We need a wide-mouth screw-top bottle for our lab customers: 250 mL, for powders, liquids and samples that spoil in light. Today they wrap clear bottles in foil, which tears and falls off. It has to keep the light out by itself, and be a cheap product that people buy by the case. Plan on 200,000 a year.

It should take the full 250 mL with some air left on top, and a powder funnel with a 25 mm stem has to go in. Bottles stand in trays with 70 mm square pockets, under shelves with 135 mm of clear height. Keep the empty bottle under 50 g. It shouldn't fall over on a 10 degree slope, full or empty, and a full one knocked off a 90 cm bench shouldn't shatter. Some stores reach 35 °C in summer, and a closed bottle must still stand properly there.

People open it with gloves on, so the cap should be off within two turns. It mustn't leak lying on its side, even if somebody has forgotten to do the cap up tight. Between uses it's washed by hand in warm water, rinsed with 70% ethanol or dilute bleach, and left upside down to drain. Nobody will autoclave it. It doesn't have to fit anyone else's caps. How it's made and who makes it is up to you.

**Design reasoning**

**What the bottle has to withstand**

The loads are small, but they meet at the mouth. A firm gloved hand puts about 2 N m on a cap of this size. Closing the bottle traps air, and a 35 °C store then warms it. Both raise the pressure, and the base and closure have to take it. The drop is the hardest knock: 0.29 kg from 0.9 m is 2.6 J.

**Black polyethylene rather than glass**

Amber glass is the usual answer to light, but the body has about 245 cm² of wall. At 1.5 mm thick and 2.5 g/cm³ that is 92 g, nearly twice the limit, and it can shatter. HDPE at 1.2 mm gives 28 g, or 30.5 g with the thicker base. It is tough and stands up to ethanol and dilute bleach. Carbon black in the wall stops the light. The price is that nobody can see the level, so users fill by mass or by measured volume.

**Diameter and height**

I want about 280 mL below the closure, so that 250 mL leaves air. A 63 mm body has a 60.6 mm inside diameter, or 2,884 mm². About 93 mm of barrel holds 268 mL. The shoulder and neck add 17 mL, and the base and corners take away 6, which leaves 279 mL.

A 58 mm body would need some 18 mm more barrel and would stand near 140 mm, too tall for the shelf. A 70 mm body would fill its pocket. At 63 mm the bottle is 122.3 mm tall with its cap on and has 3.5 mm of room on each side.

**A closure that holds with the cap loose**

A lined cap seals only while it is tight, so it fails the forgotten-cap case. A sealing ring moulded into the cap lifts away as the cap turns. I use a separate LDPE plug that stays in the neck.

The mouth is bored to 30 mm, which gives the 25 mm funnel 2.5 mm a side for escaping air. The plug's sealing wall is 30.5 mm across and 0.9 mm thick, so it is squeezed by about 1.7% along a land 2.5 mm long. Pressing it in pushes about 3 mL of air into the 29 mL above a full fill. That is 0.10 bar, or 7.3 N on the 707 mm² bore, and a 35 °C store raises it to about 13 N. I estimate 18 to 47 N of friction to hold it, still to be tested. A 30.3 mm plug might grip with only 11 N and lift; friction grows with the squeeze, and 11 × 0.5 / 0.3 = 18 N. The price is a plug that is harder to pull. Whether a gloved finger can manage up to 47 N at the flange's edge is open; if not, the plug needs a pull tab that fits under the cap.

The plug's 1.2 mm flange lies on the rim, and the cap clamps it there as a second seal. A bead widens the rim's flat face to 1.3 mm. Without the bead it would be 0.5 mm.

**Making room for a fingertip**

The flange has to overhang the rim so that a gloved finger can lift it, yet pass inside the cap's thread, which is 37.2 mm across its crests. The neck is 35.5 mm outside. If it ran straight up, the flange could overhang by little more than half a millimetre. So towards the rim the neck narrows to 32 mm, and the 36.6 mm flange stands 1.5 mm beyond the bead. The narrowing slopes at 25 degrees from the axis, so an upturned bottle still drains. The shoulder slopes at 20 degrees from level for the same reason.

**Off in under two turns**

The thread is single-start and right-handed, with a 3 mm pitch and 1.6 turns on the neck. The cap is free after 4.8 mm of rise. Half the pitch over the same height would take 3.2 turns.

The lead angle is 1.4 degrees (3 mm in 119 mm of circumference), far below the friction angle, so the cap stays put. With friction of 0.2 at thread and flange, 2 N m gives about 2,000 / 7.6 = 260 N of clamp. On the 132 mm² rim face that is 2 MPa, which LDPE can bear. The last 0.2 mm of squeeze takes 24 degrees of turn. The cap's foot still clears the shoulder by about 5 mm, so the flange is always the stop.

The HDPE cap has twelve ribs, about 1 mm proud, for gloves.

**A base that stays off the bench**

A flat blown base would rock on its pinch weld, and pressure would bulge it. A round dish is an undercut in a plain two-half mould and would have to be forced out or given a moving base piece. I use an arch instead, 34 mm wide and 3 mm high, running along the mould's pull. It releases freely and spans the weld: a 21 mm parison flattens to 33 mm.

The bottle stands on two lands, over an area about 51 by 36 mm. With water inside, warming from 20 to 35 °C adds about 0.08 bar to the 0.10 from the plug. I estimate that the crown then sinks by under 1 mm of its 3.

The lands need more than the wall's 1.2 mm, at which they would bow by a few tenths and the bottle could rock. The base is therefore 2 mm thick. That makes it 4.6 times as stiff in bending (the cube of 2 / 1.2), so the lands bow by less than a quarter as much. The barrel is 0.8 mm longer to make up for the room this takes.

**Processes at 200,000 a year**

- **Body:** extrusion blow moulding. Injection moulding is out, since a 60.6 mm core can't leave through a 30 mm mouth. Blowing asks for round corners, a coarse rounded thread and a parting through the axis. The parison is let out thicker at its foot, for the 2 mm base. It doesn't hold the mouth's size, so the neck is blown with 0.2 mm of stock a side. Once the body has shrunk, the rim is faced and the mouth bored.
- **Plug:** injection moulding, with the gate in the floor and the parting at the flange's edge, both away from the sealing wall.
- **Cap:** injection moulding on a core that unscrews. The cap's ridge therefore runs right up to the ceiling, and the ribs keep the cap from turning with the core. The gate sits in a recess, and its stub is drilled off.

Nothing is bought in: no liner, no spring.

**Order of assembly**

1. Trim the body, let it shrink, face and bore the mouth, blow out the chips and leak-test it.
2. Press the plug in until its flange lies on the rim.
3. Screw the cap down to 2 N m.

**Check against the brief**

- **250 mL with air above:** met, 279 mL to the plug.
- **70 mm pocket, 135 mm shelf:** met, 63 and 122.3 mm.
- **Under 50 g:** met, about 43 g: body 30.5, cap 11, plug 1.5.
- **25 mm funnel stem:** met, 30 mm.
- **Off within two turns:** met, 1.6.
- **10 degree slope:** met. The short half-base is about 18 mm, so even a centre of mass 90 mm up would allow 11 degrees. Empty and capped it lies lower, and filling lowers it again.
- **Light:** to be tested, most of all where the blown wall is thinnest.
- **90 cm drop:** to be tested. Blowing out 3 to 1 thins the heel, and a tumbling bottle can also land on its cap, so both need drops.
- **No leak on its side, cap loose:** to be tested. It rests on the plug's friction: in a warm store 13 N of pressure meets an estimated 18 N at the weakest, with the full 0.5 mm of squeeze. At 0.36 mm the two are equal. What size tolerances and the LDPE's relaxation take away must be worked out before release; if it is 0.14 mm or more, the plug needs more squeeze or the barrel more height for air.
- **Standing at 35 °C:** to be tested. The crown stays clear, and the 2 mm base keeps the bow of the lands to less than a quarter of what a 1.2 mm one would show. Whether the bottle still rocks has to be tried on blown samples, full and warm.
- **Washing and rinsing:** the pieces come apart, and the body and plug drain, but the recess in the cap's top has to be shaken out; a soak test remains. Strong surfactants can stress-crack polyethylene.
- **Cheap:** not costed. Boring the mouth adds a step to every body, so moulds and pieces have to be priced at 200,000 a year before the design is released.

There is no vent. In a warm, full bottle the pressure pushes on the plug with about 13 N. The lowest friction I expect is 18 N when the plug is new and to size, and less after that, so it may lift once the cap is off. Anything warmer than a summer store is for the open bottle only. A full bottle of water mustn't be frozen closed: it would grow by 22 mL into 29 mL of air.

design.py (build123d, millimetres) builds the pieces and their assembly, and ends with product, the parts list, where each made piece names the folder of its shop programs. Its other words: bodies: what moves as one, the first standing still; joints: a tree, each at 0 in the pose drawn; after: joints that move first; holds_by: the pair that keeps a setting, or hand, or load; flexible: thin and springy; stops: copies that meet at the end of a range; order: each copy with the way it comes from, and how far; show: about six seconds of the product at work; comes_out: pulls right out; bends: pressed aside as the other moves; yearly: how many are made in a year; spec: the ratings, loads, sizes and flows of such a product; lead: screwed in along its way; fills: oil, gas, sand, potting or vacuum in a vessel, not drawn.

FILE: design.py
"""Wide-mouth light-blocking PE bottle, 250 mL: blown body, inner plug, screw cap."""
from math import radians, tan

from build123d import *


HEIGHT = 122.3
CAPACITY = 250  # mL
POSE = -30
DRAFT = tan(radians(1))

PITCH = 3
TURNS = 1.6  # of the neck's ridge
NECK_CREST_D = 38.6
CAP_CREST_D = 37.2  # formed on a core that unscrews
CAP_ROOT_D = 39.2
CREST_W = 0.8
CREST_R = 0.3
FLANK = tan(radians(15))  # steep, so that the load hardly spreads the skirt
NECK_RIDGE_H = 3  # with the part that lies in the wall
CAP_RIDGE_H = 1.4  # likewise
RAMP = 30  # degrees, at both ends of a ridge
THREAD_Z = 0.9  # the cap's ridge starts this far above the foot of the skirt
FLANK_STEP = CREST_W + FLANK * (NECK_CREST_D - CAP_CREST_D) / 2  # the cap's ridge bears this far under the neck's
SQUEEZE = 0.2  # of the tight cap on the flange: what flange, neck and cap give together

# Cap, from the foot of its skirt
CAP_H = 17
CAP_D = 45.6
CAP_EDGE_R = 1.8
BAND_D = 48
BAND_H = 3.8
BAND_R = 0.7
FOOT_R = 0.5
ROOT_R = 0.4
RECESS_D = 27
RECESS_DEPTH = 3.8
RECESS_R = 0.7
RIBS = 12
RIB_R = 1.1
RIB_TOP_R = 0.85
RIB_H = 12.5
PIP_D = 3.5  # the pad of the central gate
PIP_H = 0.3
DIMPLE_D = 2  # in the pad, where the gate is cut off
DIMPLE_H = 0.6
CAP_TOP = 2
CAP_FLOOR = 1.8
CAP_LEAD = 0.5
GROOVE_R = 1  # between skirt and seat
SEAT_D = 34
SPIGOT_D = 28.8  # at its root; it enters the plug's mouth
SPIGOT_H = 1
FLOOR_Z = CAP_H - RECESS_DEPTH
SEAT_Z = FLOOR_Z - CAP_FLOOR + SPIGOT_H  # the ring face that presses the plug's flange on the rim

# Plug, from the underside of its flange
FLANGE_D = 36.6  # overhangs the rim for a fingertip, and passes the cap's thread
FLANGE_T = 1.2
PLUG_WALL = 0.9
PLUG_DEPTH = 7.5
SEAL_D = 30.5  # 0.5 tight in the bore, to hold against a warm store's pressure
SEAL_L = 3.5
SEAL_R = 3  # from the seal into the nose
FLANGE_R = 0.3  # at its root
MOUTH_R = 0.8
NOSE_D = 29  # lead-in
NOSE_R = 1.4

# Body, from the bench
BODY_D = 63
HEEL_R = 6
SHOULDER_R = 8.5
SHOULDER_ANGLE = 20
SHOULDER_Z = 100.8  # where the shoulder meets the neck
NECK_D = 35.5
NECK_R = 2.5
WALL = 1.2  # inside the neck it is drawn smooth, though it dips behind the ridge
BASE = 2  # thicker than the wall, so that the lands hardly bow under pressure
BORE = 30  # bored after blowing
BORE_STOCK = 0.2  # a side
MOUTH_LEAD = 0.5
RIM_D = 33.6  # a pouring bead, faced flat
RIM_H = 0.7
RIM_R = 0.3
LIP_H = 2.5  # from the rim down to the taper
TAPER = 25  # degrees from the axis, so that it drains; no blow pin thickens the neck, so it narrows to its bore
TAPER_R = 4
ARCH_W = 34  # spans the pinch weld; it runs along the pull, as two mould halves release no round dish
ARCH_H = 3  # its crown stays off the bench under a warm store's pressure
ARCH_EDGE_R = 3
LIP_D = BORE + 2 * (WALL - BORE_STOCK)
CAP_Z = HEIGHT - CAP_H
RIM_Z = CAP_Z + SEAT_Z + SQUEEZE - FLANGE_T


def corners(sketch, *points):
    """The sketch's corners at these (radius, height) points."""
    return [sketch.vertices().sort_by_distance((r, z, 0))[0] for r, z in points]


def ridge(crest_d, height, way, turns):
    """A thread ridge that starts on -X at z = 0 and points outward (way = 1) or inward (-1)."""
    crest_r = crest_d / 2
    root_r, root_w = crest_r - way * height, CREST_W + 2 * FLANK * height
    crest = [(crest_r, CREST_W / 2), (crest_r - way * 2 * DRAFT * CREST_W, -CREST_W / 2)]  # with draft
    with BuildPart() as thread:
        with BuildSketch(Plane.XZ) as section:
            Polygon((root_r, root_w / 2), *crest, (root_r, -root_w / 2), align=None)
            fillet(corners(section, *crest), CREST_R)
        sweep(path=Helix(PITCH, turns * PITCH, crest_r, mode=Mode.PRIVATE), is_frenet=True)
        # Both ends ramp down into the wall.
        for turn, end in ((0, -1), (turns, 1)):
            at = Rot(0, 0, 360 * turn) * Pos(root_r + way * 0.1, 0, turn * PITCH)
            with Locations(at * Rot(0, 0, way * end * RAMP) * Pos(way * height, 0, 0)):
                Box(2 * height, 6 * height, PITCH, mode=Mode.SUBTRACT)
    return Rot(0, 0, 180) * thread.part


def base_arch(crown):
    """The room under the base, up to its crown; it rises both ways from the parting, for draft."""
    centre, end = ARCH_H / 2 - ARCH_W ** 2 / (8 * ARCH_H), crown + DRAFT * BODY_D
    with BuildPart() as arch:
        with BuildSketch(Plane.XZ):
            with BuildLine():
                ThreePointArc((-BODY_D, end), (0, crown), (BODY_D, end))
                Polyline((-BODY_D, end), (-BODY_D, centre), (BODY_D, centre), (BODY_D, end))
            make_face()
        revolve(axis=Axis((0, 0, centre), (1, 0, 0)))
    return arch.part


def body_form(inset=0, floor=0):
    """The blown shape as a solid, without thread and bead; inset by the wall, its floor raised, it is the room inside."""
    heel = (BODY_D / 2, floor)
    shoulder = (BODY_D / 2, SHOULDER_Z - (BODY_D - NECK_D) / 2 * tan(radians(SHOULDER_ANGLE)))
    neck = (NECK_D / 2, SHOULDER_Z)
    lip = (LIP_D / 2, RIM_Z - LIP_H)
    taper = (NECK_D / 2, lip[1] - (NECK_D - LIP_D) / 2 / tan(radians(TAPER)))
    arch = base_arch(ARCH_H + inset + floor)
    with BuildPart() as form:
        with BuildSketch(Plane.XZ) as profile:
            Polygon((-inset, floor), heel, shoulder, neck, taper, lip, (LIP_D / 2, RIM_Z), (-inset, RIM_Z), align=None)
            fillet(corners(profile, heel), HEEL_R)
            fillet(corners(profile, shoulder), SHOULDER_R)
            fillet(corners(profile, neck), NECK_R)
            fillet(corners(profile, taper, lip), TAPER_R)
            if inset:
                offset(amount=-inset)
        revolve(axis=Axis.Z)
        add(arch, mode=Mode.SUBTRACT)
        fillet(form.faces().sort_by_distance((0, 0, ARCH_H))[0].edges(), ARCH_EDGE_R - inset)
    return form.part


def neck_finish(above=0):
    """Thread and bead; the mould carries the bead on above the rim."""
    thread, edge = ridge(NECK_CREST_D, NECK_RIDGE_H, 1, TURNS), (RIM_D / 2, RIM_Z - RIM_H)
    with BuildPart() as finish:
        with Locations((0, 0, CAP_Z + THREAD_Z + FLANK_STEP)):
            add(thread)
        with BuildSketch(Plane.XZ) as bead:
            Polygon((0, edge[1] - FLANK * edge[0]), edge, (RIM_D / 2, RIM_Z + above), (0, RIM_Z + above), align=None)
            fillet(corners(bead, edge), RIM_R)
        revolve(axis=Axis.Z)
    return finish.part


def make_body():
    outside, finish, room = body_form(), neck_finish(), body_form(WALL, BASE - WALL)
    with BuildPart() as body:
        add([outside, finish])
        add(room, mode=Mode.SUBTRACT)
        with Locations((0, 0, RIM_Z)):
            CounterSinkHole(BORE / 2, BORE / 2 + MOUTH_LEAD, RIM_Z - SHOULDER_Z, 90)
    return body.part


def make_plug():
    root, seal, nose = (SEAL_D / 2, 0), (SEAL_D / 2 - DRAFT / 2 * SEAL_L, -SEAL_L), (NOSE_D / 2, -PLUG_DEPTH)
    waist = (seal[0] - PLUG_WALL, -SEAL_L)
    mouth = (waist[0] + DRAFT * (SEAL_L + FLANGE_T), FLANGE_T)
    hollow = (NOSE_D / 2 - 0.85 * PLUG_WALL, PLUG_WALL - PLUG_DEPTH)
    with BuildPart() as plug:
        with BuildSketch(Plane.XZ) as profile:
            Polygon((0, -PLUG_DEPTH), nose, seal, root, (FLANGE_D / 2, 0), (FLANGE_D / 2, FLANGE_T),
                    mouth, waist, hollow, (0, PLUG_WALL - PLUG_DEPTH), align=None)
            fillet(corners(profile, nose), NOSE_R)
            fillet(corners(profile, seal), SEAL_R)
            fillet(corners(profile, root), FLANGE_R)
            fillet(corners(profile, mouth), MOUTH_R)
            fillet(corners(profile, hollow), NOSE_R - PLUG_WALL)
        revolve(axis=Axis.Z)
    return plug.part


def grip_rib():
    tip = (RIB_R - DRAFT * RIB_H, RIB_H)
    with BuildPart() as rib:
        with BuildSketch(Plane.XZ) as profile:
            Polygon((0, FOOT_R), (RIB_R, FOOT_R), tip, (0, RIB_H), align=None)
            fillet(corners(profile, tip), RIB_TOP_R)
        revolve(axis=Axis.Z)
    return rib.part


def make_cap():
    ceiling_z = CAP_H - CAP_TOP
    foot, band, ledge = (BAND_D / 2, 0), (BAND_D / 2 - DRAFT * BAND_H, BAND_H), (CAP_D / 2, BAND_H)
    edge = (CAP_D / 2 - DRAFT * (CAP_H - BAND_H), CAP_H)
    recess = [(RECESS_D / 2, CAP_H), (RECESS_D / 2 - 3 * DRAFT * RECESS_DEPTH, FLOOR_Z)]
    spigot = [(SPIGOT_D / 2 - SPIGOT_H, SEAT_Z - SPIGOT_H), (SPIGOT_D / 2, SEAT_Z)]
    groove = [(SEAT_D / 2 + DRAFT * (ceiling_z - SEAT_Z), ceiling_z), (CAP_ROOT_D / 2 - DRAFT * ceiling_z, ceiling_z)]
    mouth = [(CAP_ROOT_D / 2, CAP_LEAD), (CAP_ROOT_D / 2 + CAP_LEAD, 0)]
    rib = grip_rib()
    # The ridge runs on into the ceiling, so that the core can unscrew.
    thread = Pos(0, 0, THREAD_Z) * ridge(CAP_CREST_D, CAP_RIDGE_H, -1, (ceiling_z + CREST_W - THREAD_Z) / PITCH)
    with BuildPart() as cap:
        with BuildSketch(Plane.XZ) as profile:
            Polygon(foot, band, ledge, edge, *recess, (0, FLOOR_Z), (0, SEAT_Z - SPIGOT_H), *spigot, (SEAT_D / 2, SEAT_Z),
                    *groove, *mouth, align=None)
            fillet(corners(profile, foot), FOOT_R)
            fillet(corners(profile, band), BAND_R)
            fillet(corners(profile, ledge, *spigot), ROOT_R)
            fillet(corners(profile, edge), CAP_EDGE_R)
            fillet(corners(profile, *recess), RECESS_R)
            fillet(corners(profile, *groove), GROOVE_R)
        revolve(axis=Axis.Z)
        add(thread)
        with PolarLocations(CAP_D / 2, RIBS):
            add(rib)
        with Locations((0, 0, FLOOR_Z + PIP_H / 2)):
            Cone(PIP_D / 2, PIP_D / 2 - PIP_H, PIP_H)
        with Locations((0, 0, FLOOR_Z + PIP_H - DIMPLE_H / 2)):
            Cone(0, DIMPLE_D / 2, DIMPLE_H, mode=Mode.SUBTRACT)
    return cap.part


if __name__ == "__main__":
    assembly = Compound(children=[
        Location((0, 0, 0), (0, 0, POSE)) * make_body(),  # Body-1
        Location((0, 0, RIM_Z)) * make_plug(),  # Plug-1
        Location((0, 0, CAP_Z), (0, 0, POSE)) * make_cap(),  # Cap-1
    ])

TIGHT = 360 * SQUEEZE / PITCH  # degrees from first touch to 2 N m, which clamps the flange with 260 N
OFF = 360 * TURNS  # degrees until the cap's ridge leaves the neck's
LIFT = 30  # the freed cap is raised to this height, clear of the plug
CLEAR = 360 * LIFT / PITCH
ON_CAP = {"joint": "cap", "grip": "Cap-1", "at": [CAP_D / 2, 0, CAP_Z + CAP_H / 2], "hold": "Body-1",
          "by": [["Cap-1", "Body-1"], ["Cap-1", "Plug-1"]], "source": "usual torque for this size of closure; angles worked"}
ON_PLUG = {"joint": "plug", "grip": "Plug-1", "hold": "Body-1", "source": "worked"}

product = {
    "name": "Wide-mouth black PE bottle, 250 mL",
    "yearly": 200000,
    "pieces": {
        "Body": {"folder": "body", "material": "HDPE", "finish": "black plastic"},  # satin
        "Plug": {"folder": "plug", "material": "LDPE", "finish": "white plastic", "flexible": True},  # natural, translucent
        "Cap": {"folder": "cap", "material": "HDPE", "finish": "black plastic"},  # glossy
    },
    "bodies": {"bottle": ["Body-1"], "plug": ["Plug-1"], "cap": ["Cap-1"]},
    "joints": [
        {"name": "cap", "type": "screw", "on": "bottle", "moves": "cap", "at": [0, 0, CAP_Z], "axis": [0, 0, 1], "pitch": PITCH,
         "range": [0, CLEAR], "comes_out": True, "holds_by": ["Cap-1", "Plug-1"]},
        {"name": "plug", "type": "slide", "on": "bottle", "moves": "plug", "at": [0, 0, RIM_Z], "axis": [0, 0, 1],
         "range": [0, PLUG_DEPTH], "comes_out": True, "after": {"cap": CLEAR}, "holds_by": ["Plug-1", "Body-1"]},
    ],
    "stops": [{"joint": "cap", "at": 0, "between": ["Cap-1", "Plug-1"]}, {"joint": "plug", "at": 0, "between": ["Plug-1", "Body-1"]}],
    "bends": [["Plug-1", "Body-1"]],
    "order": [
        {"put": ["Body-1"]},
        {"put": ["Plug-1"], "from": [0, 0, 1], "travel": 15},
        {"put": ["Cap-1"], "from": [0, 0, 1], "travel": 15, "lead": PITCH, "at": [0, 0, CAP_Z]},
    ],
    "show": [
        {"move": {"cap": CLEAR}, "seconds": 2},
        {"move": {"plug": PLUG_DEPTH}, "seconds": 1},
        {"move": {"plug": 0}, "seconds": 1},
        {"move": {"cap": 0}, "seconds": 2},
    ],
    "fills": [{"in": "Body-1", "of": "water", "litres": CAPACITY / 1000}],  # in use; it is sold empty
    "spec": {
        "size": [BODY_D, BODY_D, HEIGHT],
        "grams": 43 + CAPACITY,  # empty, plus its fill of water
        "mates": [],
        "wetted": ["Body-1", "Plug-1"],
        "meets": ["water", "ethanol", "bleach"],
        "range_c": [-20, 60],  # of the material; it has no vent, and is warmed only with cap and plug off
        "loads": [{"joint": "cap", "newton_metres": 2}],
        "acts": [
            {"act": "screw cap open", **ON_CAP, "from": 0, "to": OFF, "curve": [[0, 0], [3, 1000], [TIGHT, 30], [OFF, 20]]},
            {"act": "pull plug out", **ON_PLUG, "from": 0, "to": PLUG_DEPTH, "at": [FLANGE_D / 2, 0, RIM_Z + FLANGE_T],
             "by": [["Plug-1", "Body-1"], "suction"],
             "curve": [[0, 0], [0.2, 33], [1, 25], [2.5, 20], [3, 12], [4.2, 0], [PLUG_DEPTH, 0]]},
            {"act": "lift", "mate": "bottle", "from": 0, "to": 100, "grip": "Body-1", "at": [BODY_D / 2, 0, HEIGHT / 2],
             "by": ["its weight, filled"], "curve": [[0, 0], [1, 2.9], [100, 2.9]], "source": "worked"},
            {"act": "push plug in", **ON_PLUG, "from": PLUG_DEPTH, "to": 0, "at": [LIP_D / 2, 0, RIM_Z + FLANGE_T],
             "by": [["Plug-1", "Body-1"], "back pressure"],
             "curve": [[PLUG_DEPTH, 0], [4.2, 0], [3, 26], [2.5, 24], [1, 34], [0, 41]]},
            {"act": "screw cap close", **ON_CAP, "from": OFF, "to": 0, "curve": [[OFF, 20], [TIGHT, 30], [0, 2000]]},
        ],
    },
}
